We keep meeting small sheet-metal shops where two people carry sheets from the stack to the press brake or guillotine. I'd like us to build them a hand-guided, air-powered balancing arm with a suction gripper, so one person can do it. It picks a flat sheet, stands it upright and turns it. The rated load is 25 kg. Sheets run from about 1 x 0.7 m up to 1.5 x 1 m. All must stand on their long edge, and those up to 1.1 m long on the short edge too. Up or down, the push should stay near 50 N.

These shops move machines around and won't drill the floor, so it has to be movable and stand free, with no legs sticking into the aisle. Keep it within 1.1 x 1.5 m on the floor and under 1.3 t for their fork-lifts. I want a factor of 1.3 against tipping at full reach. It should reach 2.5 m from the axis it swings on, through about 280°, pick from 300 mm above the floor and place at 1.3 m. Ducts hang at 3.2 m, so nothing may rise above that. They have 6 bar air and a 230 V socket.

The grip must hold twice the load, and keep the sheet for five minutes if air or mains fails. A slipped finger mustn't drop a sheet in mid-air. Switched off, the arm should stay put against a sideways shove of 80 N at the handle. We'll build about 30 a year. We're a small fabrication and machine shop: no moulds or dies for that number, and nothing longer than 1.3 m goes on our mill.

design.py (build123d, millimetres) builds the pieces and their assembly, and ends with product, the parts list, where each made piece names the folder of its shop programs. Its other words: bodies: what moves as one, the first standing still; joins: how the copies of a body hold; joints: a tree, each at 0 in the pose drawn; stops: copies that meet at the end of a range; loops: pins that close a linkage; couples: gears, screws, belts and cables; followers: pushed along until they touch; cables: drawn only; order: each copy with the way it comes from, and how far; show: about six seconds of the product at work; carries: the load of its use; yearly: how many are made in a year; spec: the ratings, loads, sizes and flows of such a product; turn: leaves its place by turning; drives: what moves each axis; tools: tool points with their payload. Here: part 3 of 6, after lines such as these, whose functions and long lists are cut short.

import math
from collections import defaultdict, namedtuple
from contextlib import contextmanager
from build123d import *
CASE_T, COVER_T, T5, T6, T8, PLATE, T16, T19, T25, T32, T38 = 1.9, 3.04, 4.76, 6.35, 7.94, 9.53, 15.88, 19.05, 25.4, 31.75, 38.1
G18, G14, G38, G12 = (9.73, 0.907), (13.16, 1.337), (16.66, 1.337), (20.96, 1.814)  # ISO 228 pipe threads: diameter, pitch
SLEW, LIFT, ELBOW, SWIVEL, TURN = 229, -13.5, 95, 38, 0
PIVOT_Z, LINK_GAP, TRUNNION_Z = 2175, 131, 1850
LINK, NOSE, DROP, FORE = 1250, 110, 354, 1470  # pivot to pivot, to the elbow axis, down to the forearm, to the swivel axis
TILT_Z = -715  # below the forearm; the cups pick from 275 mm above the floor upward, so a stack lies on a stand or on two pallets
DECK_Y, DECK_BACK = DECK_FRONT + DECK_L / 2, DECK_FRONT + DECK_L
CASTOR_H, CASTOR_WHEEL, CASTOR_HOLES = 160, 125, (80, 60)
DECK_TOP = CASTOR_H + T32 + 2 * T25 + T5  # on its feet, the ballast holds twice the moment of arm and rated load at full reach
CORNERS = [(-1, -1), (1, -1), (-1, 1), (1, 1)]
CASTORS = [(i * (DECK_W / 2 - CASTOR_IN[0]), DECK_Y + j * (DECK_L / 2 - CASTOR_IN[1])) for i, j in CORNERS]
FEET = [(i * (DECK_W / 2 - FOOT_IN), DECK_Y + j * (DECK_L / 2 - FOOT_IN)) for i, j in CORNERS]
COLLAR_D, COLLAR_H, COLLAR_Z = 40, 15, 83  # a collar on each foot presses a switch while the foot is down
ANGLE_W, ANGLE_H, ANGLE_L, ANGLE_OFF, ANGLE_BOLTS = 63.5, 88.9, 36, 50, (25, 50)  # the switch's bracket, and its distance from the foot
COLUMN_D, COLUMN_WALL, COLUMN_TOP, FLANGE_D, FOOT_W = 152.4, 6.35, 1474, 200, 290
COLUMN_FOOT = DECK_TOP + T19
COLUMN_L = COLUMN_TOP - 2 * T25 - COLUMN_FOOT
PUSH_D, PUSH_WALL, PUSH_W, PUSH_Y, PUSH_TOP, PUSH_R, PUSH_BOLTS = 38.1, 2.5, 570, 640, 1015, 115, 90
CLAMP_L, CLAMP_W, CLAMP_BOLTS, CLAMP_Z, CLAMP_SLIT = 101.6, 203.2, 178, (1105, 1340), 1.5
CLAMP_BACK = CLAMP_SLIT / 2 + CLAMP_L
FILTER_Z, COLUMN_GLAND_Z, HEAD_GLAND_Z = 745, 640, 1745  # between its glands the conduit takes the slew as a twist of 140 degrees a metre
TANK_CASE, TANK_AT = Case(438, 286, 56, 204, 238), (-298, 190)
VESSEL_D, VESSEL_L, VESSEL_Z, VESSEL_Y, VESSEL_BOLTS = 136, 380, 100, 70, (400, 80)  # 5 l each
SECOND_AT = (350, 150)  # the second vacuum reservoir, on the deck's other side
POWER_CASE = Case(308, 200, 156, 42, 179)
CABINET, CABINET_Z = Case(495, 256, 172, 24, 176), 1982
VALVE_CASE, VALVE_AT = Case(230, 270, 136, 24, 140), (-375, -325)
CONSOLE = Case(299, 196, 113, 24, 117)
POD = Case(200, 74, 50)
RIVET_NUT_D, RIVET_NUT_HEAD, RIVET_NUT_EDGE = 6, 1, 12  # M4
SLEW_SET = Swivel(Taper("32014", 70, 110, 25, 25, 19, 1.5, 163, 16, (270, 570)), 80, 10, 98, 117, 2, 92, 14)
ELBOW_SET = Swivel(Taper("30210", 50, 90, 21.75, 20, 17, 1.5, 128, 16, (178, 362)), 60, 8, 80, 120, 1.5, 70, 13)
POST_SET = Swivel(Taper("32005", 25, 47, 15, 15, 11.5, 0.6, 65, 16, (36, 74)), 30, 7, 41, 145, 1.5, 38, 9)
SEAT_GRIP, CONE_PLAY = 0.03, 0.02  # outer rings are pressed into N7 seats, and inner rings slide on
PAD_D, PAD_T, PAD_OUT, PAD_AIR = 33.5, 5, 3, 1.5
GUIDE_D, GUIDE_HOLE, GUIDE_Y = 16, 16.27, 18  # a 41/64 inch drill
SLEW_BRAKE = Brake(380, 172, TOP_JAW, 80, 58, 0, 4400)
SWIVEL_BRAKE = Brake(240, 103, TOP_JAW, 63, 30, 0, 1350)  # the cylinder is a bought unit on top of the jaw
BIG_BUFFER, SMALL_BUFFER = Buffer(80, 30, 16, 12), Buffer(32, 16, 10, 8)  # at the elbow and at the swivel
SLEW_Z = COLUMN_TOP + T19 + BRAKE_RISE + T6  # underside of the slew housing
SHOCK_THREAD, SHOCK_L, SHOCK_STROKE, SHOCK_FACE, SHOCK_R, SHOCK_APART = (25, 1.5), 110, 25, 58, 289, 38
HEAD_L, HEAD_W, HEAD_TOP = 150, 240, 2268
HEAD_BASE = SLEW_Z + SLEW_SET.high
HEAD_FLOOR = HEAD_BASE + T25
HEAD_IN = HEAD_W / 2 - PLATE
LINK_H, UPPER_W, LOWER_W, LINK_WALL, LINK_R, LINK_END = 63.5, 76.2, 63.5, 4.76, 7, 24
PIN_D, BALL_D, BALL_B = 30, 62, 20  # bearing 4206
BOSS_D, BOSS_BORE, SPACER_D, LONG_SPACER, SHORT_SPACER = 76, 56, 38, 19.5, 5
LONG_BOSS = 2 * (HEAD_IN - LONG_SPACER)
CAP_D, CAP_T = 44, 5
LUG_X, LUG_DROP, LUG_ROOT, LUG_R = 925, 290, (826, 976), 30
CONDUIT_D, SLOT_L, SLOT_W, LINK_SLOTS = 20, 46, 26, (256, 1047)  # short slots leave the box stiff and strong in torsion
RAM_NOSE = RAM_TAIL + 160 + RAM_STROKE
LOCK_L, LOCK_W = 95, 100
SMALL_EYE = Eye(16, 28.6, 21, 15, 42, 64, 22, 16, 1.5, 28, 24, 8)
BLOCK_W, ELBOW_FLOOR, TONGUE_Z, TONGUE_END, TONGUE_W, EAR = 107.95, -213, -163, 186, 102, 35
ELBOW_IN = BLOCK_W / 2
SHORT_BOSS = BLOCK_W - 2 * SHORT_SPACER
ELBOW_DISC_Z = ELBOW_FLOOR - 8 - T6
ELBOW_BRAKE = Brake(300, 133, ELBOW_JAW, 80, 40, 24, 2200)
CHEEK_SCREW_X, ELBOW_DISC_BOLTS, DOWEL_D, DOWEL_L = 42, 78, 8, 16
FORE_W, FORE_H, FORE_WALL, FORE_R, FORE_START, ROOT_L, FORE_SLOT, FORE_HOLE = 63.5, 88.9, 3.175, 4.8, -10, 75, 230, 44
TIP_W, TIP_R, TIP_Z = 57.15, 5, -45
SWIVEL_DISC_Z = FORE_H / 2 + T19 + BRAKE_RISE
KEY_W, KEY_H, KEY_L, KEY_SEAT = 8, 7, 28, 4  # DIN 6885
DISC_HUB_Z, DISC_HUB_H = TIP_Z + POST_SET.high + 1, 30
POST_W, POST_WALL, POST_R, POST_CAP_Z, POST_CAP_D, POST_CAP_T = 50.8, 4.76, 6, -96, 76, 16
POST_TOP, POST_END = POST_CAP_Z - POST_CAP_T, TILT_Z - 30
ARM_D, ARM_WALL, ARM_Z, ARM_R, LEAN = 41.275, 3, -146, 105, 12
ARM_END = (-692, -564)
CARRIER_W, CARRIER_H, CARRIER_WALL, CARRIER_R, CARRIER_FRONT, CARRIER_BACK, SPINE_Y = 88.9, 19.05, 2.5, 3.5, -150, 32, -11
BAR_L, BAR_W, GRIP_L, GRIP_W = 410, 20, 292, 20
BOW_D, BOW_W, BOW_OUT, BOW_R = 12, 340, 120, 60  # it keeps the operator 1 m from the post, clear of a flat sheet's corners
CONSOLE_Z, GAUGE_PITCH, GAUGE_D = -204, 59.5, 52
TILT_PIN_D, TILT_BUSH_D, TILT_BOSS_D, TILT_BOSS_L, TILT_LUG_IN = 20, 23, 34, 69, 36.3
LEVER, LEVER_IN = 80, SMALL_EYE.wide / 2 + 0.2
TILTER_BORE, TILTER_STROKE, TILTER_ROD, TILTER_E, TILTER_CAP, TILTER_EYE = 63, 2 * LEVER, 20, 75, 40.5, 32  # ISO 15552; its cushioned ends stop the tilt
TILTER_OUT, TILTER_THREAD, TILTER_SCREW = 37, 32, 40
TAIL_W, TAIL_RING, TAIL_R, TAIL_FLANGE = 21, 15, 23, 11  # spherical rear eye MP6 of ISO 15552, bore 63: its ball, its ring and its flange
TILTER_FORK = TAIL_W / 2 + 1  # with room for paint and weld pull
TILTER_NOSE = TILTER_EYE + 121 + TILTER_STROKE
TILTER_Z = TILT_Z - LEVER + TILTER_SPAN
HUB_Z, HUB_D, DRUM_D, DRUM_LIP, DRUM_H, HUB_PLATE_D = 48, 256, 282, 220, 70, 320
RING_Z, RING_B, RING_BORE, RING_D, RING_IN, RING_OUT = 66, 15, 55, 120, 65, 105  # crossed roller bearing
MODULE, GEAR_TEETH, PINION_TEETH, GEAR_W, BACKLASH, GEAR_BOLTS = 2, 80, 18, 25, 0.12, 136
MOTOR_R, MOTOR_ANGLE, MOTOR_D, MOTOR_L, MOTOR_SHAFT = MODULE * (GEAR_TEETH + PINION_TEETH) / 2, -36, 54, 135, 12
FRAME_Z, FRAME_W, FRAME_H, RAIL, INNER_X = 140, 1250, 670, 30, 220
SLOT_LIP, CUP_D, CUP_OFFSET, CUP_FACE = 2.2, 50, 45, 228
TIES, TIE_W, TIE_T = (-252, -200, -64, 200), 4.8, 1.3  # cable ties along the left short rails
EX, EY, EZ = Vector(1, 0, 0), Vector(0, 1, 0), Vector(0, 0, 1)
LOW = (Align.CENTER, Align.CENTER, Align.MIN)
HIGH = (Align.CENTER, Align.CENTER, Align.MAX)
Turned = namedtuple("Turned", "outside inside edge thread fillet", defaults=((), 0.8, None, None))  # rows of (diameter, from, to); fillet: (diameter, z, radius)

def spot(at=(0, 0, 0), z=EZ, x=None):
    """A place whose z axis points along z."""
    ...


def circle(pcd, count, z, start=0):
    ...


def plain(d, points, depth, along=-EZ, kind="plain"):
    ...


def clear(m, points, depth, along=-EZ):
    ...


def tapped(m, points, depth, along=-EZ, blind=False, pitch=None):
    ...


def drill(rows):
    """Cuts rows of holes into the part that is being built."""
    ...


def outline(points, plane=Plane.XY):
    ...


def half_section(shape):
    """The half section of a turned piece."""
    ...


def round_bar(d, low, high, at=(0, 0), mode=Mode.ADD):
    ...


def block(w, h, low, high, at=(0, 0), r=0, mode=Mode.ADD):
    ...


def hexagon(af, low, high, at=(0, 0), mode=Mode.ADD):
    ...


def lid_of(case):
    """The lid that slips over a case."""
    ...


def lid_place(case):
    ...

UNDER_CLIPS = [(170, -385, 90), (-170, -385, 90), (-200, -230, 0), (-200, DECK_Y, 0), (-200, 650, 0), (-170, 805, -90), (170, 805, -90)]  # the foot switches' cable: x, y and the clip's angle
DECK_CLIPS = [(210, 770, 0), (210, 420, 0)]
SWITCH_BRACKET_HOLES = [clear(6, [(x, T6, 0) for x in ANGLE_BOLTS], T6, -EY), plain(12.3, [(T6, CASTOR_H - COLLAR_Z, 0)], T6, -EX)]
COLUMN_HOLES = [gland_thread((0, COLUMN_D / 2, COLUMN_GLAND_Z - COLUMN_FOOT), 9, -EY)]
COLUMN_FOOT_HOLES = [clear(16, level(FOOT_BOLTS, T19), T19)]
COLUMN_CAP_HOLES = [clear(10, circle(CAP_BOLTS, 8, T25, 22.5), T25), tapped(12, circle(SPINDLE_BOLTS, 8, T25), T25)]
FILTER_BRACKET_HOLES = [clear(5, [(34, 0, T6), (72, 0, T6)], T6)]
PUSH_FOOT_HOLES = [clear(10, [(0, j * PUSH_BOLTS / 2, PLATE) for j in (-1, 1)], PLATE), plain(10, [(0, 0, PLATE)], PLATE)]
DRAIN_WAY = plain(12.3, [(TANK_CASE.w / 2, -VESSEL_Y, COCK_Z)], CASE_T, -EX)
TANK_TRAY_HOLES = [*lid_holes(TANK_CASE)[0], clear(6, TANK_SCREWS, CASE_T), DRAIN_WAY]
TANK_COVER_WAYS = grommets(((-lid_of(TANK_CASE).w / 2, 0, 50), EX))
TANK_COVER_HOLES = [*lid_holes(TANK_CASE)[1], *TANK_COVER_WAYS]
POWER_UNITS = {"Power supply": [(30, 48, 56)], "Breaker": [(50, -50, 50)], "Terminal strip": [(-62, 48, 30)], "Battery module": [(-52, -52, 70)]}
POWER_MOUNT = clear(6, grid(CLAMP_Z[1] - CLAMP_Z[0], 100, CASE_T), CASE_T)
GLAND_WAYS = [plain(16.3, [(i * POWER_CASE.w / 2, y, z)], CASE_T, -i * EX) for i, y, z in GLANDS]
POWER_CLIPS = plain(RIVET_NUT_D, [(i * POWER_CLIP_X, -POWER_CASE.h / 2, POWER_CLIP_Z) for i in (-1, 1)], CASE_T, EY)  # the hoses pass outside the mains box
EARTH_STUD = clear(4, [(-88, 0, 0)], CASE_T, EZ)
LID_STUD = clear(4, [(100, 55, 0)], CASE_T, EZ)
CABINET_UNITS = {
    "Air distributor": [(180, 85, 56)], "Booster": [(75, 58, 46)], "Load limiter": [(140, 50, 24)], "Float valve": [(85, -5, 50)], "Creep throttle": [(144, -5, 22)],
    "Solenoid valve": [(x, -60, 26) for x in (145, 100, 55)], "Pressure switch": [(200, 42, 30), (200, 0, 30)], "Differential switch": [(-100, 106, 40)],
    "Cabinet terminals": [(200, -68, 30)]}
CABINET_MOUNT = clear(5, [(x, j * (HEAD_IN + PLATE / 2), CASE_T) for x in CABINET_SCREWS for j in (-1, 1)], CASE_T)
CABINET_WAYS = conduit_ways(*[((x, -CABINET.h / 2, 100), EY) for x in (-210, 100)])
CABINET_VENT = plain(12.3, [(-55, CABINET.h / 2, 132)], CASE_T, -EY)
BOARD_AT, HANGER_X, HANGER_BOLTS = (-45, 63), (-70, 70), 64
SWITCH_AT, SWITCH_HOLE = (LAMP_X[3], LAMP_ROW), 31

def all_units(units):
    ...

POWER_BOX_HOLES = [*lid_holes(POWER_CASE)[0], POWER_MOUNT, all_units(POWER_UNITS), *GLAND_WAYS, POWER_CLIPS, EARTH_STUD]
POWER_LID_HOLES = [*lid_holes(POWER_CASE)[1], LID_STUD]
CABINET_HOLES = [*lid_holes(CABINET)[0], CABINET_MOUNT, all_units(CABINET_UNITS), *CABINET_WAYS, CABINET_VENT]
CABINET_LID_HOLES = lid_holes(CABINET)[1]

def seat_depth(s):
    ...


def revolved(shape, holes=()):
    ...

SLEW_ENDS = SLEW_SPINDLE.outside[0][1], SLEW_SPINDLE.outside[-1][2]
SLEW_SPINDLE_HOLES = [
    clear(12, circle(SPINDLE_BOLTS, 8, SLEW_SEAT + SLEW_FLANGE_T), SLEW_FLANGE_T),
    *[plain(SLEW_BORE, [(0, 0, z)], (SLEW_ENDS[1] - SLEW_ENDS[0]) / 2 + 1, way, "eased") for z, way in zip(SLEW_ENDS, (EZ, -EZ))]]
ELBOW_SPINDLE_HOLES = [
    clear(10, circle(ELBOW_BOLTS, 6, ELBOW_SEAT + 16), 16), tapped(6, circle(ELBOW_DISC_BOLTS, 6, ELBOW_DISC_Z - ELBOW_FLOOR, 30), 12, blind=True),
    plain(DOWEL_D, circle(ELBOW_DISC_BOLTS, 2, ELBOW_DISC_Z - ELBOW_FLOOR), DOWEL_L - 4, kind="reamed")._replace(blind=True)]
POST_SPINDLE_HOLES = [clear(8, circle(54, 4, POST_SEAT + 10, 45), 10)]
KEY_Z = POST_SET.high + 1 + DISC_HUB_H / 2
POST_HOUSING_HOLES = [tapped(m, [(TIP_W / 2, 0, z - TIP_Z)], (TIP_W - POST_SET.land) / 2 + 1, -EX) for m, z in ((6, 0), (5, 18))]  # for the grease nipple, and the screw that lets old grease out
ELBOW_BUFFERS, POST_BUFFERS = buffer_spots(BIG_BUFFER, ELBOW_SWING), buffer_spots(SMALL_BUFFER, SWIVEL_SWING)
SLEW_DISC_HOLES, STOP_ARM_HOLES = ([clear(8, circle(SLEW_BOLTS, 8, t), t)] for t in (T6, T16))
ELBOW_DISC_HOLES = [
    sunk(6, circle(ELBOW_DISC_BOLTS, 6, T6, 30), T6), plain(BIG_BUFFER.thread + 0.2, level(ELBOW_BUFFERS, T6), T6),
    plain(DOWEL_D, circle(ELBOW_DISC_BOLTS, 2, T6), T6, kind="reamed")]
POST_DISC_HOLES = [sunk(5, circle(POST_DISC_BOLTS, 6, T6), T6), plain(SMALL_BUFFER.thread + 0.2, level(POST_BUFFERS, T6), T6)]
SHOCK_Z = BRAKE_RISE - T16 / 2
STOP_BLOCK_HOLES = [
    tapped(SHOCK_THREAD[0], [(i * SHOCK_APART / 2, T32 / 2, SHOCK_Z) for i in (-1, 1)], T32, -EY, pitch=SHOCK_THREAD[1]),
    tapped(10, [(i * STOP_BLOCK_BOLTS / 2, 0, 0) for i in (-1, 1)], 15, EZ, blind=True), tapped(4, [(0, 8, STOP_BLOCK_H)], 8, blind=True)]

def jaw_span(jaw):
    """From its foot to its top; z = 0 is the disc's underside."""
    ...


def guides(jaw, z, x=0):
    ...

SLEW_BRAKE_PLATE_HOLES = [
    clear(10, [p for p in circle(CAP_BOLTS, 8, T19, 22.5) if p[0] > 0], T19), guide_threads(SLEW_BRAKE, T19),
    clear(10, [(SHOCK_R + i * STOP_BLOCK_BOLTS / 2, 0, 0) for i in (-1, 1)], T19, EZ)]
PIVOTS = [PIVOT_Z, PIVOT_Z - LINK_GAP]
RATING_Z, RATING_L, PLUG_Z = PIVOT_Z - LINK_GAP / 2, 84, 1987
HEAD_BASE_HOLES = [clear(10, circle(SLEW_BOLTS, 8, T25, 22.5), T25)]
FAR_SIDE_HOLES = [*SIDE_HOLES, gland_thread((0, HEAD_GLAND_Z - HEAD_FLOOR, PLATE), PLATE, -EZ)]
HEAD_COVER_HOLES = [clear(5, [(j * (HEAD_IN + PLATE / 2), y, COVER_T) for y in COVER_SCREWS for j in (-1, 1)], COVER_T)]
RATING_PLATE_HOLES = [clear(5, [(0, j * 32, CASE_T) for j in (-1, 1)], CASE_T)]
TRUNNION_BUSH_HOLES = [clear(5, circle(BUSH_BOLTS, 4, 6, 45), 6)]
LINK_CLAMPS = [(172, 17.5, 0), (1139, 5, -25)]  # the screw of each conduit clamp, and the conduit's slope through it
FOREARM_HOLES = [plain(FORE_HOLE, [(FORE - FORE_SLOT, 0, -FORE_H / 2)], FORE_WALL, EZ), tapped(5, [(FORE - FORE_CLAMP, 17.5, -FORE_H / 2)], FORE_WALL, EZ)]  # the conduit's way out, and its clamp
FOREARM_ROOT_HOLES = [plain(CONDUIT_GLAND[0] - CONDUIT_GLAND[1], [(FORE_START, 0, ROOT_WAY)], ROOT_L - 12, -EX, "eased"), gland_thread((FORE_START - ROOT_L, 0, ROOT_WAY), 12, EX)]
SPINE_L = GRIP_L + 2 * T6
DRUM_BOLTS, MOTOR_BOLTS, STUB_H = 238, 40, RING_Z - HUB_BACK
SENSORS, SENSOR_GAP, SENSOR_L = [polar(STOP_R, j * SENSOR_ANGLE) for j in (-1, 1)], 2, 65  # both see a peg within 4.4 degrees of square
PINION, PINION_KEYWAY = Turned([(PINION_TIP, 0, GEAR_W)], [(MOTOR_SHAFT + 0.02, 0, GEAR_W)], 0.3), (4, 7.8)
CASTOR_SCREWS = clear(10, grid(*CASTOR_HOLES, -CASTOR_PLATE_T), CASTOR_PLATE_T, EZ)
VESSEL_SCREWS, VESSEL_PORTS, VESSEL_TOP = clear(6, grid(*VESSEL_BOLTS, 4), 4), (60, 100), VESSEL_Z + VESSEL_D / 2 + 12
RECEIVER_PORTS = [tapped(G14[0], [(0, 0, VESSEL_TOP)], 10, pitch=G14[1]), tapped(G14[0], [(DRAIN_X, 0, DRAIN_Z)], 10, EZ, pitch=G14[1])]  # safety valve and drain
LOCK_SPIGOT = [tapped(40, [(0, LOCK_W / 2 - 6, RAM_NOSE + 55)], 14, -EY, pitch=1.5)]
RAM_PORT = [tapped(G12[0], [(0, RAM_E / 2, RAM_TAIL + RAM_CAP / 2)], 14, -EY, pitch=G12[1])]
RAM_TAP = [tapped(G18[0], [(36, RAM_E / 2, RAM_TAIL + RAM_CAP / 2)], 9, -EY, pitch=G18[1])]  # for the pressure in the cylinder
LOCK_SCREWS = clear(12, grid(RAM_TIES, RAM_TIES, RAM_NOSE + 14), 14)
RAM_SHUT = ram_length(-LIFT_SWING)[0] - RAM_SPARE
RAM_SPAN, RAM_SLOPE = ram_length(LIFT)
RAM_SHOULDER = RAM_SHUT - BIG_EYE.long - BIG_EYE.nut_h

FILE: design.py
def make_lock_actuator():
    with BuildPart() as actuator:
        block(LOCK_W - 8, 98, RAM_NOSE + 15, RAM_NOSE + LOCK_L, (0, LOCK_W / 2 - 6 + 49), 6)
        with Locations(spot(LOCK_SPIGOT[0].points[0], -EY)):
            Cylinder(20, 14, align=LOW)
        for x in (-22, 22):
            hexagon(17, RAM_NOSE + LOCK_L, RAM_NOSE + LOCK_L + 8, (x, 118))
    return actuator.part


def make_rod_eye(e):
    """The ball's bore runs along x, and the shank along -z."""
    with BuildPart() as eye:
        with Locations(spot(z=EX)):
            Cylinder(e.head / 2, e.ring)
        Box(e.ring, e.neck * 0.8, e.head / 2 + 4, align=HIGH)
        round_bar(e.neck, -e.long, -e.head / 2 - 2)
        Sphere(e.ball / 2 + 0.04, rotation=(0, 90, 0), mode=Mode.SUBTRACT)
        round_bar(e.thread, -e.long, e.deep + 1 - e.long, mode=Mode.SUBTRACT)
    return eye.part


def make_eye_ball(e):
    with BuildPart() as ball:
        Sphere(e.ball / 2)
        Box(e.ball, e.ball, e.wide, mode=Mode.INTERSECT)
        Cylinder(e.d / 2, e.wide, mode=Mode.SUBTRACT)
    return ball.part


TILTER_BACK, TILTER_FRONT = TILTER_EYE + TILTER_CAP, TILTER_NOSE - TILTER_CAP
REED_END = TILTER_BACK + 34
TILTER_PORTS = [tapped(G38[0], [(TILTER_E / 2, 0, z) for z in (TILTER_EYE + TILTER_CAP / 2, TILTER_NOSE - TILTER_CAP / 2)], 10, -EX, pitch=G38[1])]


def make_tilt_cylinder():
    with BuildPart() as body:
        block(TILTER_E, TILTER_E, TILTER_EYE, TILTER_BACK, r=6)
        block(TILTER_E - 4, TILTER_E - 4, TILTER_BACK, TILTER_FRONT, r=9)
        block(TILTER_E, TILTER_E, TILTER_FRONT, TILTER_NOSE, r=6)
        with Locations((0, 0, TILTER_BACK)):
            with PolarLocations(TILTER_E / 2 - 2, 4):
                Box(6, 5, TILTER_FRONT - TILTER_BACK, align=LOW, mode=Mode.SUBTRACT)  # sensor slots
        block(6, 5, REED_END - 28, REED_END, (TILTER_E / 2 - 2, 0))  # reed switch
        round_bar(45, TILTER_NOSE, TILTER_NOSE + 27)
        block(TILTER_E, TILTER_E, TILTER_EYE - TAIL_FLANGE, TILTER_EYE, r=6)
        block(TAIL_RING, 2 * TAIL_R, 0, TILTER_EYE)
        with Locations(spot(z=EX)):
            Cylinder(TAIL_R, TAIL_RING)
            Cylinder(11, TAIL_W)
            Cylinder(SMALL_EYE.d / 2 + 0.02, TAIL_W, mode=Mode.SUBTRACT)
        round_bar(TILTER_BORE, TILTER_BACK, TILTER_FRONT, mode=Mode.SUBTRACT)
        round_bar(TILTER_ROD + 0.1, TILTER_FRONT, TILTER_NOSE + 27, mode=Mode.SUBTRACT)
        drill(TILTER_PORTS)
    return body.part


def make_tilt_rod():
    shoulder = TILTER_NOSE + TILTER_OUT
    return revolved(Turned([(TILTER_BORE - 0.2, TILTER_BACK, TILTER_FRONT - TILTER_STROKE), (TILTER_ROD, TILTER_FRONT - TILTER_STROKE, shoulder), (SMALL_EYE.thread, shoulder, shoulder + TILTER_THREAD)], (), 0.8))


MOTOR_THREADS = [tapped(5, circle(MOTOR_BOLTS, 4, 0, 45), 10)]
PINION_Z = RING_Z - HUB_Z
SHAFT_THREAD = [tapped(5, [(0, 0, PINION_Z + GEAR_W - 0.5)], 12)]


def make_air_motor():
    with BuildPart() as motor:
        revolve(half_section(Turned([(MOTOR_D - 8, -MOTOR_L, -62), (MOTOR_D, -62, 0), (23.97, 0, 4)], (), 1)), Axis.Z)
        round_bar(16.1, -30, 4, mode=Mode.SUBTRACT)
        for y in (-11, 11):
            round_bar(14, -MOTOR_L - 16, -MOTOR_L, (0, y))  # push-in ports
        drill(MOTOR_THREADS)
    return motor.part


def make_motor_shaft():
    with BuildPart() as shaft:
        round_bar(16, -29.9, PINION_Z)
        round_bar(MOTOR_SHAFT, PINION_Z, PINION_Z + GEAR_W - 0.5)
        block(3, PINION_KEYWAY[0] - 0.04, PINION_Z + 3, PINION_Z + GEAR_W - 3, (MOTOR_SHAFT / 2, 0))  # key
        drill(SHAFT_THREAD)
    return shaft.part


def make_proximity_switch():
    """z = 0 is its sensing face."""
    return revolved(Turned([(8, -SENSOR_L - 8, -SENSOR_L), (12, -SENSOR_L, 0)], (), 0.5))


def make_washer():
    return revolved(Turned([(20, 0, 2)], [(5.3, 0, 2)], 0.2))


BLOCKER_TOP, THROTTLE_TOP = 46, 32


def make_push_in_elbow(thread, tube, top=0):
    """The tube leaves along x. top: the height over a valve's pilot port or setting screw."""
    d = tube + 6
    with BuildPart() as elbow:
        round_bar(thread, -7, 0)
        hexagon(round(thread + 3), 0, 6)
        round_bar(d - 2, 6, 7 + d)
        with Locations(spot((0, 0, 7 + d / 2), EX)):
            Cylinder(d / 2, 14 + tube, align=LOW)
        mouth = [(14 + tube, 0, 7 + d / 2)]
        if top:
            revolve(half_section(Turned([(d - 1, 7 + d, top - 8), (8, top - 8, top)])), Axis.Z)
        drill([plain(tube, mouth, 14, -EX), plain(tube - 2, mouth, 14 + tube, -EX), plain(tube - 2, [(0, 0, -7)], 13 + d / 2 + tube / 2, EZ)])
    return elbow.part


# ---------------------------------------------------------------- cups
STEM_TAIL, STEM_NOSE = -42, CUP_FACE - FRAME_Z - 21
STEM_PORTS = [tapped(G18[0], [(0, 0, STEM_TAIL)], 8, EZ, pitch=G18[1]), tapped(G18[0], [(0, 0, STEM_NOSE)], 8, pitch=G18[1])]
STEM_REED = -16, 0, RAIL / 2


def make_spring_stem(sensing=False):
    with BuildPart() as stem:
        revolve(half_section(Turned([(13, STEM_TAIL, -30), (8, -30, -20), (14, -20, 0), (12, 0, 26), (14, 26, STEM_NOSE)], [(4, STEM_TAIL, STEM_NOSE)], 0)), Axis.Z)
        hexagon(19, 0, 6)
        hexagon(15, STEM_NOSE - 12, STEM_NOSE)
        if sensing:
            block(10, 8, 0, 24, (STEM_REED[0] + 4, 0), 1)  # reed switch
        round_bar(4, STEM_TAIL, STEM_NOSE, mode=Mode.SUBTRACT)
        drill(STEM_PORTS)
    return stem.part


def make_cup():
    with BuildPart() as cup:
        revolve(outline([(2, -7.5), (G18[0] / 2, -7.5), (G18[0] / 2, 0), (8, 0), (8, 5), (10, 5), (10, 11), (19, 13.5), (CUP_D / 2, 20), (CUP_D / 2, 21), (17, 17), (2, 16.5)], Plane.XZ), Axis.Z)
    return cup.part


def make_slot_nut():
    """Its shoulders lie on z = 0, and the slot runs along x."""
    with BuildPart() as nut:
        extrude(outline([(-3.9, 1.2), (-3.9, 0), (-7.5, 0), (-7.5, -2.6), (-5.6, -4.6), (5.6, -4.6), (7.5, -2.6), (7.5, 0), (3.9, 0), (3.9, 1.2)], Plane.YZ), 8, both=True)
        round_bar(6, -5, 2, mode=Mode.SUBTRACT)
    return nut.part


MANIFOLD_AT, TUBE_Z, TEE_ARM = (-INNER_X, -150), 12, 18
MANIFOLD_SCREW = clear(6, [(0, 0, 18)], 18)


def make_vacuum_manifold():
    with BuildPart() as manifold:
        block(28, 56, 0, 18, r=3)
        with Locations(spot((0, 0, TUBE_Z), EY)):
            Cylinder(6, 84)
        with Locations(spot((0, -17, TUBE_Z - 1), EX)):
            Cylinder(6.5, 28, align=LOW)
        drill([MANIFOLD_SCREW])
    return manifold.part


def make_tube_tee():
    """Its foot snaps into the rail's slot, along x."""
    with BuildPart() as tee:
        block(14, 14, 0, 8)
        with Locations(spot((0, 0, TUBE_Z), EX)):
            Cylinder(5.5, 2 * TEE_ARM)
        round_bar(10.6, TUBE_Z, TUBE_Z + TEE_ARM)
        for j in (-1, 1):
            extrude(outline([(j * 3, 0), (j * 4, 0), (j * 4, -SLOT_LIP), (j * 4.6, -SLOT_LIP), (j * 3.6, -5), (j * 3, -5)], Plane.YZ), 5, both=True)
    return tee.part


def make_cup_valve():
    with BuildPart() as valve:
        add(make_tube_tee())
        block(20, 5, TUBE_Z + TEE_ARM, TUBE_Z + TEE_ARM + 8, r=2)  # knob
    return valve.part


def make_cable_tie():
    """Drawn round a rail and the tube behind it; z = 0 is the rail's back."""
    a = RAIL / 2
    with BuildPart() as tie:
        with BuildSketch(Plane.XZ):
            bundle = Polygon((-a, RAIL), (-a, 0), (-2, -TUBE_Z - 3), (2, -TUBE_Z - 3), (a, 0), (a, RAIL), align=None)
            offset(amount=TIE_T)
            with Locations((a, 4)):
                Rectangle(5.6, 8, align=(Align.MIN, Align.CENTER))  # head
            add(bundle, mode=Mode.SUBTRACT)
        extrude(amount=TIE_W / 2, both=True)
    return tie.part


def clip_ring(d):
    """The middle of a P-clip's ring, from its screw."""
    return d / 2 + 7.5, 0, d / 2 + 2


def make_hose_clip(d, m=4):
    x, _, r = clip_ring(d)
    with BuildPart() as clip:
        block(x + 6, 12, 0, 2, ((x - 8) / 2, 0))
        with Locations(spot(clip_ring(d), EY)):
            Cylinder(r, 12)
            Cylinder(d / 2, 12, mode=Mode.SUBTRACT)
        drill([clear(m, [(0, 0, 2)], 2)])
    return clip.part


# ---------------------------------------------------------------- controls: z = 0 is the panel's face
def control_neck(d, behind):
    round_bar(d, -12, 0)
    round_bar(d - 2, -behind, -12)


def make_lamp(d):
    with BuildPart() as lamp:
        control_neck(d, 42)
        round_bar(d + 7, 0, 4)
        round_bar(d + 3, 4, 13)
        fillet(lamp.edges().sort_by(Axis.Z)[-1], 5)
    return lamp.part


def make_reset_button():
    with BuildPart() as button:
        control_neck(16, 30)
        revolve(half_section(Turned([(20, 0, 3), (12, 3, 6)], (), 0.8)), Axis.Z)
    return button.part


def make_toggle_switch():
    with BuildPart() as switch:
        control_neck(12, 30)
        hexagon(14, 0, 2.5)
        round_bar(11, 2.5, 8)
        with Locations(Pos(0, 0, 6) * Rot(-15, 0, 0)):
            Cone(2, 3, 18, align=LOW)
    return switch.part


def make_lever_switch():
    with BuildPart() as switch:
        control_neck(12, 36)
        block(24, 14, 0, 12, (0, 0), 2)
        block(40, 9, 12, 16, (6, 0), 2)  # lever
        round_bar(20, 12, 17, (30, 0))  # finger plate
    return switch.part


def make_stop_button():
    with BuildPart() as button:
        control_neck(22, 48)
        revolve(half_section(Turned([(29.5, 0, 11), (22, 11, 19), (40, 19, 37)], (), 1)), Axis.Z)
        fillet(button.edges().sort_by(Axis.Z)[-1], 0.5)
    return button.part


def make_stop_guard():
    with BuildPart() as guard:
        with BuildSketch():
            SlotOverall(76, 48, rotation=90)
        extrude(amount=30)
        with BuildSketch(Plane.XY.offset(2)):
            SlotOverall(68, 42, rotation=90)
            Rectangle(50, 30)
        extrude(amount=28, mode=Mode.SUBTRACT)
        round_bar(22.3, 0, 2, mode=Mode.SUBTRACT)
    return guard.part


def make_power_switch():
    with BuildPart() as switch:
        control_neck(16, 30)
        block(26, 20, 0, 7, r=2)
    return switch.part


def make_silencer():
    with BuildPart() as silencer:
        control_neck(12, 20)
        hexagon(14, 0, 4)
        round_bar(10, 4, 32)
    return silencer.part


def make_vacuum_switch():
    with BuildPart() as switch:
        block(36, 36, 0, 7, r=2)
        block(SWITCH_HOLE - 0.2, SWITCH_HOLE - 0.2, -26, 0)
        for i in (-1, 1):  # the panel adapter's catches
            extrude(outline([(i * 15, -CASE_T), (i * 16, -CASE_T), (i * 15, -8)], Plane.XZ), 5, both=True)
        block(26, 16, 6, 7, (0, 4), mode=Mode.SUBTRACT)
        for x in (-9, 0, 9):
            round_bar(5, 7, 8, (x, -11))
    return switch.part


def make_switch_display():
    with BuildPart() as display:
        block(26, 16, 6, 7, (0, 4))
    return display.part


def make_gauge_case():
    return revolved(Turned([(13, -38, -26), (42, -26, 0), (GAUGE_D, 0, 6)], [(4, -38, 1), (GAUGE_D - 9, 1, 6)], 0.8))


def make_gauge_dial():
    with BuildPart() as dial:
        round_bar(GAUGE_D - 9, 1, 2.5)
        with Locations((0, 0, 2.1)):
            with PolarLocations(17.5, 11, -45, 297):
                Box(5, 0.8, 1, align=LOW, mode=Mode.SUBTRACT)
        round_bar(6, 2.5, 4)
        with Locations(Rot(0, 0, 130) * Pos(6, 0, 2.5)):
            Box(24, 1.2, 1, align=LOW)
    return dial.part


def make_gauge_ring():
    return revolved(Turned([(51, 0, 7)], [(42, 0, 7)], 0.5))


# ================================================================ where each copy sits, in the order of assembly
ground = Location()
head = Rot(0, 0, SLEW)
upper = head * Pos(0, 0, PIVOT_Z) * Rot(0, -LIFT, 0)
lower = Pos(0, 0, -LINK_GAP) * upper
ram = head * Pos(0, 0, TRUNNION_Z) * Rot(0, -RAM_SLOPE, 0) * spot(z=EX, x=EY)
elbow = upper * Pos(LINK, 0, 0) * Rot(0, LIFT, 0)
wrist = elbow * Pos(NOSE, 0, 0)  # the elbow's upright axis
fore = wrist * Pos(0, 0, -DROP) * Rot(0, 0, ELBOW)
tip = fore * Pos(FORE, 0, 0)
post = tip * Rot(0, 0, SWIVEL)

desk = post * Pos(0, *ARM_END) * Rot(-LEAN, 0, 0)
tilter = post * spot((0, -LEVER, TILTER_Z), -EZ)
hub = post * spot((0, 0, TILT_Z), EY)  # z points at the sheet
frame = hub * Rot(0, 0, TURN)
deck = Pos(0, DECK_Y, 0)
tank = Pos(*TANK_AT, DECK_TOP) * Rot(0, 0, 90)
power = spot((CLAMP_BACK, 0, sum(CLAMP_Z) / 2), EX, EZ)
cabinet = head * spot((-HEAD_L / 2, 0, CABINET_Z), -EX, EZ)
valves = post * spot((-VALVE_CASE.over / 2, *VALVE_AT), EX, EY)
console = desk * spot((0, SPINE_Y, CONSOLE_Z), -EY)
panel = console * Pos(0, 0, CONSOLE.over)
pod = panel * Pos(0, (lid_of(CONSOLE).h + POD.h) / 2, 0) * Rot(0, 180, 0)
slew_brake = Rot(0, 0, 90) * Pos(SLEW_BRAKE.track, 0, SLEW_Z - T6)
elbow_brake = wrist * Pos(ELBOW_BRAKE.track, 0, ELBOW_DISC_Z)
post_brake = tip * Rot(0, 0, 180) * Pos(SWIVEL_BRAKE.track, 0, SWIVEL_DISC_Z)
FLIP = Rot(180, 0, 0)

places, bodies, joins, order = defaultdict(list), defaultdict(list), [], []
benches = [order]


def point(place, x=0, y=0, z=0):
    return [round(v, 4) for v in (place * Pos(x, y, z)).position]


def toward(place, way=EZ):
    return [round(v, 6) for v in (place * Pos(way)).position - place.position]


def upright(y, x=0, z=0):
    """For a plate that stands in the xz plane, from y toward -y."""
    return spot((x, y, z), -EY)


def copy_of(body, name, place):
    places[name].append(place)
    bodies[body].append(f"{name}-{len(places[name])}")
    return bodies[body][-1]


def fit(body, name, spots, way=None, travel=60, to=(), how="weld"):
    """Puts copies in, each along its own z axis or all from one way, and joins them to others."""
    spots = spots if isinstance(spots, list) else [spots]
    copies, steps = [copy_of(body, name, p) for p in spots], defaultdict(list)
    for copy, p in zip(copies, spots):
        steps[tuple(way or toward(p))].append(copy)
    benches[-1] += [{"put": put, "from": list(side), "travel": travel} for side, put in steps.items()]
    joins.extend([copy, other, how] for copy in copies for other in ([to] if isinstance(to, str) else to))
    return copies if len(copies) > 1 else copies[0]


def fit_unit(parts, way, travel=60):
    """The parts of one bought unit, each (body, name, place), go in together."""
    copies = [copy_of(*part) for part in parts]
    benches[-1].append({"put": copies, "from": way, "travel": travel})
    return copies


@contextmanager
def group(name, way, travel, path=None):
    """What is built aside, and then put in as one."""
    benches.append([])
    yield
    steps = benches.pop()
    benches[-1] += [{"group": name, "steps": steps}, {"put": ["@" + name], **({"path": path} if path else {"from": way, "travel": travel})}]


def screws(body, kind, long, place, *rows, clear_by=3):
    return fit(body, f"{kind} M{rows[0].size}x{long}", [place * spot(p, -row.along) for row in rows for p in row.points], travel=long + clear_by)


CAP, BUTTON, SUNK, BOLT = "Cap screw", "Button screw", "Countersunk screw", "Hexagon bolt"  # all go in with medium thread locker


def fit_grommets(body, place, ways):
    for row in ways:
        fit(body, "Grommet", place * spot(row.points[0], -row.along), travel=12)


def fit_glands(body, place, ways):
    """The conduit's glands, each in a thread or, in sheet, with a nut."""
    seats = [place * spot(row.points[0], -row.along) for row in ways]
    fit(body, "Conduit gland", seats, travel=15)
    if ways[0].kind != "tapped":
        fit(body, "Conduit gland nut", [seat * Pos(0, 0, -CASE_T) * FLIP for seat in seats], travel=12)
    return seats


def fit_clips(body, name, seats, screw="Button screw M4x8"):
    fit(body, name, seats, travel=20)
    fit(body, screw, [seat * Pos(0, 0, 2) for seat in seats], travel=15)
    return seats


def fit_rivet_nuts(body, place, case, holes):
    fit(body, "Rivet nut", [place * spot(p, -row.along) for row in holes[:2] for p in row.points], travel=12, to=case, how="crimp")


def fit_earth(place, hole):
    """An earth stud, whose toothed washer cuts through the paint; gives the place of its lug."""
    stud = place * Pos(hole.points[0]) * Rot(0, 0, 180)
    fit("base", "Earth stud", stud * FLIP)
    for name, z in (("Toothed washer", 0), ("Earth lug", 0.5), ("Earth nut", 1.3)):
        fit("base", name, stud * Pos(0, 0, CASE_T + z), travel=200)
    return stud


def fit_units(body, place, units):
    for name, row in units.items():
        fit(body, name, [place * Pos(x, y, CASE_T) for x, y, _ in row], travel=200)
    screws(body, BUTTON, 8, place, all_units(units))


def fit_lid(body, name, place, case, holes):
    fit(body, name, place * lid_place(case), toward(place), case.lip + 10)
    screws(body, BUTTON, 12, place * lid_place(case), *holes[:2])


def fit_bearings(s, name, outer, inner, place, housing):
    """Two taper rollers back to back, each behind its lip seal."""
    ends = [place * FLIP, place * Pos(0, 0, s.high)]
    for end in ends:
        seat = end * Pos(0, 0, -seat_depth(s))
        cup, _ = fit_unit([(outer, f"{name} bearing cup", seat), (inner, f"{name} bearing cone", seat)], toward(end), 45)
        joins.append([cup, housing, "press"])
    fit(outer, f"{name} seal", ends, travel=15, to=housing, how="press")


def fit_nut(s, name, body, place):
    """It is turned until the bearings have their preload; then its set screw locks it on the thread."""
    fit(body, name, place)
    fit(body, "Set screw M5x6", place * spot(((s.bearing.d - CONE_PLAY) / 2 + 6, 0, s.nut_h / 2), EX), travel=15)


def fit_buffers(body, name, buffer, seats):
    """Each ring sits on a shoulder screw through the disc; a seat's z axis points away from the disc."""
    rings = fit(body, name, seats, travel=buffer.high)
    fit(body, f"Shoulder screw {buffer.bore}x{buffer.high}", [seat * Pos(0, 0, buffer.high) for seat in seats], travel=buffer.high + 22)
    fit(body, f"Nut M{buffer.thread}", [seat * Pos(0, 0, -T6) * FLIP for seat in seats], travel=15)
    return rings


Caliper = namedtuple("Caliper", "place top jaw rest fixed_pad moving_pad")


def fit_caliper(name, body, place, brake, jaw_name, plate=None, port=180, way=EX):
    """The jaw goes round the disc, its guide screws into the plate, and then the cylinder with its shoe into the jaw.
    The jaw rests on the plate, or hangs on the screws' heads."""
    floating, piston, (low, high) = f"{name} caliper", f"{name} piston", jaw_span(brake.jaw)
    with group(f"{name} jaw", toward(place, way), 120 if way is EX else 220):
        jaw = fit(floating, jaw_name, place)
        fixed = fit(floating, "Brake pad", place * Pos(0, 0, -PAD_AIR - PAD_T), travel=high + 20, to=jaw, how="glue")
    heads = [place * Pos(p) * (Pos(0, 0, brake.jaw.guide_l) if plate else FLIP) for p in guides(brake.jaw, low)]
    screw, _ = fit(body, f"Shoulder screw {GUIDE_D}x{brake.jaw.guide_l}", heads, travel=brake.jaw.guide_l + 22)
    top, shoe_seat = place * Pos(0, 0, high) * Rot(0, 0, port), place * Pos(0, 0, T6 + PAD_AIR + PAD_T)
    with group(f"{name} cylinder", toward(place), brake.jaw.over + brake.neck + 10):
        fit_unit([(floating, f"{name.title()} brake cylinder", top), (piston, f"{name.title()} brake piston", top)], toward(place))
        shoe = fit(piston, "Brake shoe", shoe_seat, toward(place, -EZ), 20)
        moving = fit(piston, "Brake pad", shoe_seat * FLIP, travel=10, to=shoe, how="glue")
    return Caliper(place, top, jaw, plate or screw, fixed, moving)


def fit_pin(body, name, place, long):
    """A pin along z, centred on the place, with a cap and a bolt on each end."""
    fit(body, name, place * Pos(0, 0, -long / 2), travel=long + 10)
    ends = [place * Pos(0, 0, long / 2), place * FLIP * Pos(0, 0, long / 2)]
    fit(body, "Pin cap", ends, travel=20)
    fit(body, "Hexagon bolt M10x20", [end * Pos(0, 0, CAP_T) for end in ends], travel=24)


def fit_link(body, name, place):
    tube = fit(body, name, place)
    for boss_name, x, long, pin_body, way in (("Head boss", 0, LONG_BOSS, "head", -EX), ("Elbow boss", LINK, SHORT_BOSS, "elbow", EX)):
        yield tube, fit(body, boss_name, place * upright(long / 2, x), toward(place, way), 60, tube), pin_body, [place * spot((x, j * long / 2, 0), j * EY) for j in (-1, 1)]


def fit_ball_bearings(body, bosses):
    for _, sleeve, pin_body, ends in bosses:
        for k, end in enumerate(ends):
            if k:
                fit(pin_body, f"{pin_body.title()} sleeve", ends[0] * FLIP * Pos(0, 0, BALL_B), travel=LONG_BOSS)
            outer, _ = fit_unit([(body, "Ball bearing outer ring", end), (pin_body, "Ball bearing inner ring", end)], toward(end), 25)
            joins.append([outer, sleeve, "press"])


UP, DOWN = [0, 0, 1], [0, 0, -1]

# ---------------------------------------------------------------- platform and column
with group("platform", UP, 50):  # it works on its feet, and is wheeled empty with the arm folded
    fit("base", "Lower slab", deck * Pos(0, 0, CASTOR_H))
    for x, y in CASTORS:
        castor = Pos(x, y, CASTOR_H) * Rot(0, 0, 180)
        fit_unit([("base", "Castor fork", castor), ("base", "Castor wheel", castor)], DOWN)
        for j in (-1, 1):  # in from the side of the fork
            screws("base", BOLT, 20, castor, CASTOR_SCREWS._replace(points=[p for p in CASTOR_SCREWS.points if j * p[1] > 0]))
            benches[-1][-1] = {"put": benches[-1][-1]["put"], "path": [[0, 0, -22], toward(castor, 30 * j * EY), [0, 0, -CASTOR_H]]}
    angles = [spot((x - i * ANGLE_OFF, y, CASTOR_H), -i * EY, -i * EX) for (i, _), (x, y) in zip(CORNERS, FEET)]
    foot_switches = [angle * spot(SWITCH_BRACKET_HOLES[1].points[0], -EX) for angle in angles]
    for k, (at, angle, foot_switch) in enumerate(zip(FEET, angles, foot_switches)):
        fit("base", "Switch bracket", angle, DOWN)
        screws("base", CAP, 20, angle, SWITCH_BRACKET_HOLES[0])
        fit("base", "Foot switch", foot_switch, toward(foot_switch, -EZ), 40)
        fit("base", "Panel nut M12", foot_switch * Pos(0, 0, T6), travel=35)
        with group(f"foot {k + 1}", DOWN, 60):
            fit("base", "Levelling foot", Pos(*at))
            fit("base", "Foot collar", Pos(*at, COLLAR_Z - COLLAR_H / 2), travel=120)
            fit("base", "Thin nut M20", Pos(*at, CASTOR_H - 10))
    under_clips = fit_clips("base", "Cable clip", [Pos(x, y, CASTOR_H) * Rot(0, 0, a) * FLIP for x, y, a in UNDER_CLIPS])
    for k in range(2):
        fit("base", "Upper slab", deck * Pos(0, 0, CASTOR_H + T32 + k * T25))
    fit("base", "Deck", deck * Pos(0, 0, DECK_TOP) * Rot(0, 180, 0), UP, 120)
with group("column", UP, 50):  # MIG welded
    foot = fit("base", "Column foot", Pos(0, 0, DECK_TOP))
    column = fit("base", "Column", Pos(0, 0, COLUMN_FOOT), to=foot)
    for k in range(4):
        fit("base", "Gusset", Rot(0, 0, 90 * k) * upright(PLATE / 2, COLUMN_D / 2, COLUMN_FOOT), toward(Rot(0, 0, 90 * k), EX), 90, [foot, column])
    fit("base", "Column flange", Pos(0, 0, COLUMN_FOOT + COLUMN_L), to=column)
    filter_bracket = spot((-COLUMN_D / 2, -T6 / 2, FILTER_Z), EY, -EX)
    fit("base", "Filter bracket", filter_bracket, [-1, 0, 0], to=column)
screws("base", CAP, 100, Pos(0, 0, DECK_TOP), *COLUMN_FOOT_HOLES)
column_gland, = fit_glands("base", Pos(0, 0, COLUMN_FOOT), COLUMN_HOLES)
deck_clips = fit_clips("base", "Cable clip", [Pos(x, y, DECK_TOP) * Rot(0, 0, a) for x, y, a in DECK_CLIPS], "Button screw M4x12")
fit_rivet_nuts("base", tank, fit("base", "Tank tray", tank), TANK_TRAY_HOLES)
receiver, reservoir = (tank * Pos(0, j * VESSEL_Y, CASE_T) for j in (-1, 1))
drain_elbow = receiver * spot(RECEIVER_PORTS[1].points[0], -EZ)
with group("receiver", UP, 200):
    fit("base", "Receiver", receiver)
    fit("base", "Drain elbow", drain_elbow, travel=12)
    fit("base", "Safety valve", receiver * Pos(RECEIVER_PORTS[0].points[0]))
fit("base", "Vacuum reservoir", reservoir, travel=200)
second_reservoir = Pos(*SECOND_AT, DECK_TOP) * Rot(0, 0, 90)
fit("base", "Second reservoir", second_reservoir, travel=200)
for place in (receiver, reservoir, second_reservoir):
    screws("base", CAP, 20, place, VESSEL_SCREWS)
drain_cock = tank * spot(DRAIN_WAY.points[0], EX)
fit("base", "Drain cock", drain_cock)
cock_nut = fit("base", "Panel nut M12", drain_cock * Pos(0, 0, -CASE_T) * FLIP)
order[-1] = {"put": [cock_nut], "path": [toward(drain_cock, -21 * EZ), [0, 0, 250]]}  # down between the receiver and the wall
with group("tank cover", None, 0, [[0, 0, 205], [-400, 0, 0]]):
    fit("base", "Tank cover", tank * lid_place(TANK_CASE))
    fit_grommets("base", tank * lid_place(TANK_CASE), TANK_COVER_WAYS)
screws("base", BUTTON, 12, tank * lid_place(TANK_CASE), *TANK_COVER_HOLES[:2])
push_feet = [Pos(i * PUSH_W / 2, PUSH_Y, DECK_TOP) for i in (-1, 1)]
with group("push handle", UP, 50):
    push = fit("base", "Push handle", Pos(-PUSH_W / 2, PUSH_Y, DECK_TOP + PLATE))
    fit("base", "Push foot", push_feet, DOWN, to=push)
for place in push_feet:
    screws("base", CAP, 30, place, PUSH_FOOT_HOLES[0])
air_set = Pos(-COLUMN_D / 2 - 53, -T6 / 2 - 27, FILTER_Z)
fit("base", "Filter regulator", air_set, [0, -1, 0])
screws("base", CAP, 14, filter_bracket, *FILTER_BRACKET_HOLES)
for z in CLAMP_Z:
    halves = [Pos(0, 0, z) * Rot(0, 0, a) for a in (0, 180)]
    for half in halves:
        fit("base", "Column clamp", half, toward(half, EX), 120, column, "clamp")
    for half in halves:
        fit("base", "Cap screw M8x60", half * spot((CLAMP_BACK - 60, CLAMP_BOLTS / 2, 0), EX), travel=130)
with group("power box", toward(power), 60):
    box = fit("base", "Power box", power)
    fit_rivet_nuts("base", power, box, POWER_BOX_HOLES)
    fit_rivet_nuts("base", power, box, [POWER_CLIPS])
    conduit_clips = fit_clips("base", "Conduit clip", [power * spot(p, -EY, EZ) * Pos(0, 0, RIVET_NUT_HEAD) for p in POWER_CLIPS.points], "Button screw M4x12")
    glands = [power * spot(row.points[0], -row.along) for row in GLAND_WAYS]
    fit("base", "Cable gland", glands)
    fit("base", "Gland nut", [gland * Pos(0, 0, -CASE_T) * FLIP for gland in glands], travel=20)
    fit_units("base", power, POWER_UNITS)
    earth = fit_earth(power, EARTH_STUD)
screws("base", CAP, 12, power, POWER_MOUNT)
power_lid = power * lid_place(POWER_CASE)
with group("power lid", toward(power), POWER_CASE.lip + 10):
    fit("base", "Power lid", power_lid)
    lid_earth = fit_earth(power_lid, LID_STUD)
screws("base", BUTTON, 12, power_lid, *POWER_LID_HOLES[:2])
plug = Pos(60, DECK_BACK + 180, 11) * Rot(0, 0, -90)
fit("base", "Mains plug", plug)

# ---------------------------------------------------------------- slew
column_cap, slew = Pos(0, 0, COLUMN_TOP - T25), head * Pos(0, 0, SLEW_Z)
fit("base", "Column cap", column_cap)
slew_plate = Rot(0, 0, 90) * Pos(0, 0, COLUMN_TOP)
stop_block = slew_plate * Pos(SHOCK_R, 0, T19)
shocks = {f"shock {k}": stop_block * spot((i * SHOCK_APART / 2, i * SHOCK_FACE, SHOCK_Z), i * EY, EZ) for k, i in ((1, 1), (2, -1))}
with group("slew stop", UP, 60):
    brake_plate = fit("base", "Slew brake plate", slew_plate)
    fit("base", "Stop block", stop_block)
    screws("base", CAP, 30, slew_plate, SLEW_BRAKE_PLATE_HOLES[2])
    shock_copies = [fit_unit([("base", "Shock absorber", place), (name, "Shock plunger", place)], toward(place), SHOCK_L) for name, place in shocks.items()]
    fit("base", "Shock nut", [place * Pos(0, 0, -SHOCK_FACE - T32 / 2) * FLIP for place in shocks.values()], travel=45)
    brake_clip, = fit_clips("base", "Cable clip", [stop_block * Pos(STOP_BLOCK_HOLES[2].points[0]) * Rot(0, 0, -45)])
screws("base", CAP, 45, column_cap, COLUMN_CAP_HOLES[0]._replace(points=[p for p in COLUMN_CAP_HOLES[0].points if p[1] < 0]))
screws("base", CAP, 65, slew_plate, SLEW_BRAKE_PLATE_HOLES[0])
with group("slew spindle", UP, 60):
    slew_spindle = fit("base", "Slew spindle", Pos(0, 0, SLEW_Z))
    fit("base", "Conduit bush", [spot((0, 0, SLEW_Z + z), way) for z, way in zip(SLEW_ENDS, (-EZ, EZ))], travel=20, to=slew_spindle, how="press")
screws("base", CAP, 50, Pos(0, 0, SLEW_Z), SLEW_SPINDLE_HOLES[0])
with group("slew housing", UP, 160):
    fit_bearings(SLEW_SET, "Slew", "head", "base", slew, fit("head", "Slew housing", slew))
    slew_disc = fit("head", "Slew disc", slew * FLIP)
    stop_arm = fit("head", "Stop arm", slew * FLIP * Pos(0, 0, T6))
    screws("head", CAP, 35, slew * FLIP * Pos(0, 0, T6), *STOP_ARM_HOLES)
fit("base", "Slew ring", Pos(0, 0, HEAD_BASE - SLEW_SET.seal - 2))
fit_nut(SLEW_SET, "Slew nut", "base", Pos(0, 0, HEAD_BASE + 1))
slew_caliper = fit_caliper("slew", "base", slew_brake, SLEW_BRAKE, "Caliper jaw", brake_plate, way=EY)

# ---------------------------------------------------------------- head and parallelogram
with group("head", UP, 60):  # MIG welded, then bored in line
    floor = fit("head", "Head base", head * Pos(0, 0, HEAD_BASE))
    sides = [fit("head", name, head * upright(y, 0, HEAD_FLOOR), UP, to=floor) for name, y in (("Head side", HEAD_W / 2), ("Far head side", -HEAD_IN))]
    fit("head", "Head top", head * Pos(0, 0, HEAD_TOP - PLATE), to=sides)
screws("head", CAP, 40, head * Pos(0, 0, HEAD_BASE), *HEAD_BASE_HOLES)
order[-1] = {"put": order[-1]["put"], "path": [[0, 0, 45], toward(head, 300 * EX)]}  # in through the open front
fit("head", "Eye bolt", head * Pos(0, 0, HEAD_TOP) * Rot(0, 0, 120))
fit("head", "Nut M12", head * Pos(0, 0, HEAD_TOP - PLATE) * FLIP, travel=20)
cover, rating = head * spot((HEAD_L / 2, 0, HEAD_FLOOR), EX, EY), head * spot((0, HEAD_W / 2, RATING_Z), EY)
fit("head", "Head cover", cover)
screws("head", BUTTON, 12, cover, *HEAD_COVER_HOLES)
fit("head", "Rating plate", rating)
screws("head", BUTTON, 8, rating, *RATING_PLATE_HOLES)
fit("head", "Screw plug", [head * spot((0, j * HEAD_W / 2, PLUG_Z), j * EY) for j in (-1, 1)], travel=20)
for body, name, link, z in (("upper link", "Upper link", upper, PIVOTS[0]), ("lower link", "Lower link", lower, PIVOTS[1])):
    with group(body, None, 0, [[0, 0, TRUNNION_Z + 10 - z], toward(head, 400 * EX), [0, 0, -450], toward(head, 1200 * EY)]):  # the boss goes in through the cylinder's window
        bosses = list(fit_link(body, name, link))
        if link is upper:
            for y, way in ((UPPER_W / 2 + PLATE, EY), (-UPPER_W / 2, -EY)):
                fit(body, "Lug plate", link * upright(y), toward(link, way), to=bosses[0][0])
        else:
            for x in LINK_SLOTS:
                fit(body, "Slot grommet", link * upright(-LOWER_W / 2, x), travel=12)
        fit_ball_bearings(body, bosses)
    fit("head", "Long spacer", [head * spot((0, j * LONG_BOSS / 2, z), j * EY) for j in (-1, 1)], travel=40)
    fit_pin("head", "Head pin", head * spot((0, 0, z), EY), HEAD_W)
link_clamps = fit_clips("lower link", "Conduit clamp", [lower * upright(-LOWER_W / 2, x, z) * Rot(0, 0, a - 90) for x, z, a in LINK_CLAMPS], "Button screw M5x8")
head_gland, = fit_glands("head", places["Far head side"][0], FAR_SIDE_HOLES[-1:])
ram_rod, ram_port, lug_pin = ram * Pos(0, 0, RAM_SPAN - RAM_SHUT), ram * spot(RAM_PORT[0].points[0], EY, -EZ), upper * spot((LUG_X, 0, -LUG_DROP), EY)
ram_lock = ram * Rot(0, 0, 90)  # on its side, clear of the lower link
with group("ram", toward(ram, -EZ), 1150):
    fit_unit([("ram", "Ram barrel", ram), ("ram", "Ram tail", ram), ("ram", "Ram nose", ram), ("ram rod", "Ram rod", ram_rod)], UP)
    fit("ram", "Blocking valve", ram_port, travel=12)
    ram_tap = ram * spot(RAM_TAP[0].points[0], EY, -EZ)
    fit("ram", "Tap elbow", ram_tap, travel=12)
    fit("ram", "Rod lock", ram_lock, travel=480)
    screws("ram", CAP, 30, ram, LOCK_SCREWS)
    fit("ram rod", "Ram jam nut", ram_rod * Pos(0, 0, RAM_SHOULDER))
    fit_unit([("ram rod", "Ram eye", ram * Pos(0, 0, RAM_SPAN)), ("upper link", "Ram eye ball", lug_pin)], toward(ram))
for j in (-1, 1):
    bush = head * spot((0, j * HEAD_W / 2, TRUNNION_Z), j * EY)
    fit("head", "Trunnion bush", bush)
    screws("head", CAP, 14, bush, *TRUNNION_BUSH_HOLES)
fit("upper link", "Long spacer", [lug_pin * end * Pos(0, 0, UPPER_W / 2 - LONG_SPACER) for end in (ground, FLIP)], travel=40)
fit_pin("upper link", "Lug pin", lug_pin, UPPER_W + 2 * PLATE)
fit("ram", "Lock actuator", ram_lock, toward(ram_lock, EY))  # it is too wide to pass through the head with the cylinder
with group("cabinet", toward(cabinet), 120):
    fit_rivet_nuts("head", cabinet, fit("head", "Cabinet", cabinet), CABINET_HOLES)
    vent = cabinet * spot(CABINET_VENT.points[0], EY)
    fit("head", "Silencer", vent)
    fit("head", "Panel nut M12", vent * Pos(0, 0, -CASE_T) * FLIP, travel=25)
    fit_units("head", cabinet, CABINET_UNITS)
screws("head", BUTTON, 10, cabinet, CABINET_MOUNT)
cabinet_glands = fit_glands("head", cabinet, CABINET_WAYS)
fit_lid("head", "Cabinet lid", cabinet, CABINET, CABINET_LID_HOLES)

# ---------------------------------------------------------------- elbow and forearm
knuckle, tongue = wrist * Pos(0, 0, ELBOW_FLOOR), wrist * Pos(0, 0, TONGUE_Z - T16)
with group("elbow", toward(elbow, EX), 200):  # MIG welded, then bored
    housing = fit("elbow", "Elbow housing", knuckle)
    for y, way in ((ELBOW_IN + PLATE, EY), (-ELBOW_IN, -EY)):
        fit("elbow", "Elbow cheek", elbow * upright(y), toward(elbow, way), to=housing)
    fit("elbow", "Cap screw M6x20", [wrist * spot((CHEEK_SCREW_X, j * (ELBOW_IN + PLATE), TONGUE_Z), j * EY) for j in (-1, 1)], travel=24)
    fit("elbow", "Elbow tongue", tongue, toward(elbow, EX), to=housing)
    fit_bearings(ELBOW_SET, "Elbow", "elbow", "forearm", knuckle, housing)
for z in (0, -LINK_GAP):
    fit("elbow", "Short spacer", [elbow * spot((0, j * SHORT_BOSS / 2, z), j * EY) for j in (-1, 1)], travel=25)
    fit_pin("elbow", "Elbow pin", elbow * spot((0, 0, z), EY), BLOCK_W + 2 * PLATE)
elbow_axis, swivel = fore * Pos(0, 0, DROP + ELBOW_FLOOR), tip * Pos(0, 0, TIP_Z)
with group("forearm", DOWN, 170):  # MIG welded, then bored
    forearm = fit("forearm", "Forearm", fore)
    root = fit("forearm", "Forearm root", fore, toward(fore, -EX), to=forearm)
    fit("forearm", "Root flange", fore * Pos(0, 0, FORE_H / 2), to=[forearm, root])
    housing = fit("forearm", "Post housing", swivel, toward(fore, EX), 90, forearm)
    for j in (-1, 1):
        fit("forearm", "Forearm cheek", tip * spot((0, j * TIP_W / 2, 0), j * EY), to=[forearm, housing])
    brake_plate = fit("forearm", "Post brake plate", tip * Rot(0, 0, 180) * Pos(0, 0, FORE_H / 2), to=forearm)
    fit("forearm", "Forearm grommet", fore * Pos(FOREARM_HOLES[0].points[0]) * FLIP, travel=12)
    root_gland, = fit_glands("forearm", fore, FOREARM_ROOT_HOLES[1:])
    fore_clamp, = fit_clips("forearm", "Conduit clamp", [fore * spot(FOREARM_HOLES[1].points[0], -EZ, -EY)], "Button screw M5x8")
    fit("forearm", "Grease nipple", swivel * spot(POST_HOUSING_HOLES[0].points[0], EX), travel=12)
    screws("forearm", BUTTON, 8, swivel, POST_HOUSING_HOLES[1])
    fit_bearings(POST_SET, "Post", "forearm", "post", swivel, housing)
    elbow_spindle = fit("forearm", "Elbow spindle", elbow_axis)
    screws("forearm", CAP, 30, elbow_axis, ELBOW_SPINDLE_HOLES[0])
    disc = fore * Pos(0, 0, DROP + ELBOW_DISC_Z) * Rot(0, 0, 180)
    fit("forearm", "Dowel pin", [disc * Pos(p) * Pos(0, 0, -DOWEL_L) for p in ELBOW_DISC_HOLES[2].points], travel=20, to=elbow_spindle, how="press")
    elbow_disc = fit("forearm", "Elbow disc", disc, travel=170)
    screws("forearm", SUNK, 16, disc, ELBOW_DISC_HOLES[0])
    elbow_buffer = fit_buffers("forearm", "Big buffer", BIG_BUFFER, [disc * Pos(x, y, 0) * FLIP for x, y in ELBOW_BUFFERS])
fit("forearm", "Elbow ring", elbow_axis * Pos(0, 0, ELBOW_SET.high - ELBOW_SET.seal - 2))
fit_nut(ELBOW_SET, "Elbow nut", "forearm", knuckle * Pos(0, 0, ELBOW_SET.high + 1))
elbow_caliper = fit_caliper("elbow", "elbow", elbow_brake, ELBOW_BRAKE, "Elbow jaw")

# ---------------------------------------------------------------- post
post_axis, tilt_axis = post * Pos(0, 0, TIP_Z), post * spot((0, 0, TILT_Z), EX)
with group("post", DOWN, 220):  # MIG welded, then bored and reamed
    tube = fit("post", "Post", post)
    fit("post", "Post cap", post * Pos(0, 0, POST_TOP), to=tube)
    tilt_boss = fit("post", "Tilt boss", tilt_axis * Pos(0, 0, -TILT_BOSS_L / 2), travel=90, to=tube)
    fit("post", "Tilter lug", [post * spot((x, -LEVER, TILTER_Z), -EX, EZ) for x in (TILTER_FORK + T8, -TILTER_FORK)], toward(post, -EY), to=tube)
    arm = fit("post", "Console arm", post * spot((0, -POST_W / 2, ARM_Z), EZ, -EY), toward(post, -EY), to=tube)
    fit("post", "Arm rib", post * spot((PLATE / 2, -POST_W / 2, ARM_Z + ARM_D / 2), -EX, -EY), toward(post, -EY), to=[arm, tube])
    fit("post", "Box hanger", [post * upright(VALVE_AT[0] + y + PLATE / 2, 0, ARM_Z) for y in HANGER_X], DOWN, to=arm)
    carriers = [desk * spot((0, CARRIER_BACK, z), -EY) for z in (-CARRIER_H / 2, -1.5 * CARRIER_H - SPINE_L)]
    top_arm = fit("post", "Carrier arm", carriers[0], toward(desk, -EZ), to=arm)
    spine = fit("post", "Carrier spine", desk * upright(SPINE_Y + PLATE, 0, -CARRIER_H - SPINE_L), toward(desk, -EZ), to=top_arm)
    low_arm = fit("post", "Carrier arm", carriers[1], toward(desk, -EZ), to=spine)
    for x, way in ((CARRIER_W / 2, EX), (-CARRIER_W / 2 - COVER_T, -EX)):
        fit("post", "Carrier cheek", desk * spot((x, 0, 0), EX), toward(desk, way), to=[top_arm, spine])
    bar_y = CARRIER_FRONT + BAR_W / 2 + 1
    bars = [desk * Pos(0, bar_y, -CARRIER_H - T6), desk * Pos(0, bar_y, -CARRIER_H - SPINE_L + T6) * FLIP]
    for bar, carrier in zip(bars, (top_arm, low_arm)):
        handle = fit("post", "Handle bar", bar, toward(desk, -EY), to=carrier)
    fit("post", "Bow", desk * spot((-BOW_W / 2, bar_y + BAR_W / 2, -CARRIER_H - SPINE_L - BOW_D / 2), -EY), toward(desk, -EY), to=handle)  # under the lower bar
    fit("post", "Tilt bush", [tilt_axis * end * Pos(0, 0, TILT_BOSS_L / 2) for end in (ground, FLIP)], travel=30, to=tilt_boss, how="press")
    fit("post", "Post spindle", post_axis)
    screws("post", CAP, 25, post_axis, *POST_SPINDLE_HOLES)
fit("post", "Post ring", post_axis * Pos(0, 0, POST_SET.high - POST_SET.seal - 2))
fit("post", "Key", post_axis * spot((POST_SET.bearing.d / 2 - KEY_SEAT, 0, KEY_Z), EX, EZ), travel=15)
with group("post disc", UP, 60):
    fit("post", "Disc hub", post * Pos(0, 0, DISC_HUB_Z))
    disc = post * Pos(0, 0, SWIVEL_DISC_Z) * Rot(0, 0, -90)
    post_disc = fit("post", "Post disc", disc)
    screws("post", SUNK, 16, disc, POST_DISC_HOLES[0])
    post_buffer = fit_buffers("post", "Small buffer", SMALL_BUFFER, [disc * Pos(x, y, T6) for x, y in POST_BUFFERS])
fit_nut(POST_SET, "Post nut", "post", post * Pos(0, 0, DISC_HUB_Z + DISC_HUB_H))
swivel_caliper = fit_caliper("swivel", "forearm", post_brake, SWIVEL_BRAKE, "Caliper jaw", brake_plate, port=0)

# ---------------------------------------------------------------- hub and tilt
hub_disc, roller_ring = hub * Pos(0, 0, HUB_Z), Pos(0, 0, RING_Z)
motor = hub * Rot(0, 0, MOTOR_ANGLE) * Pos(MOTOR_R, 0, HUB_Z)
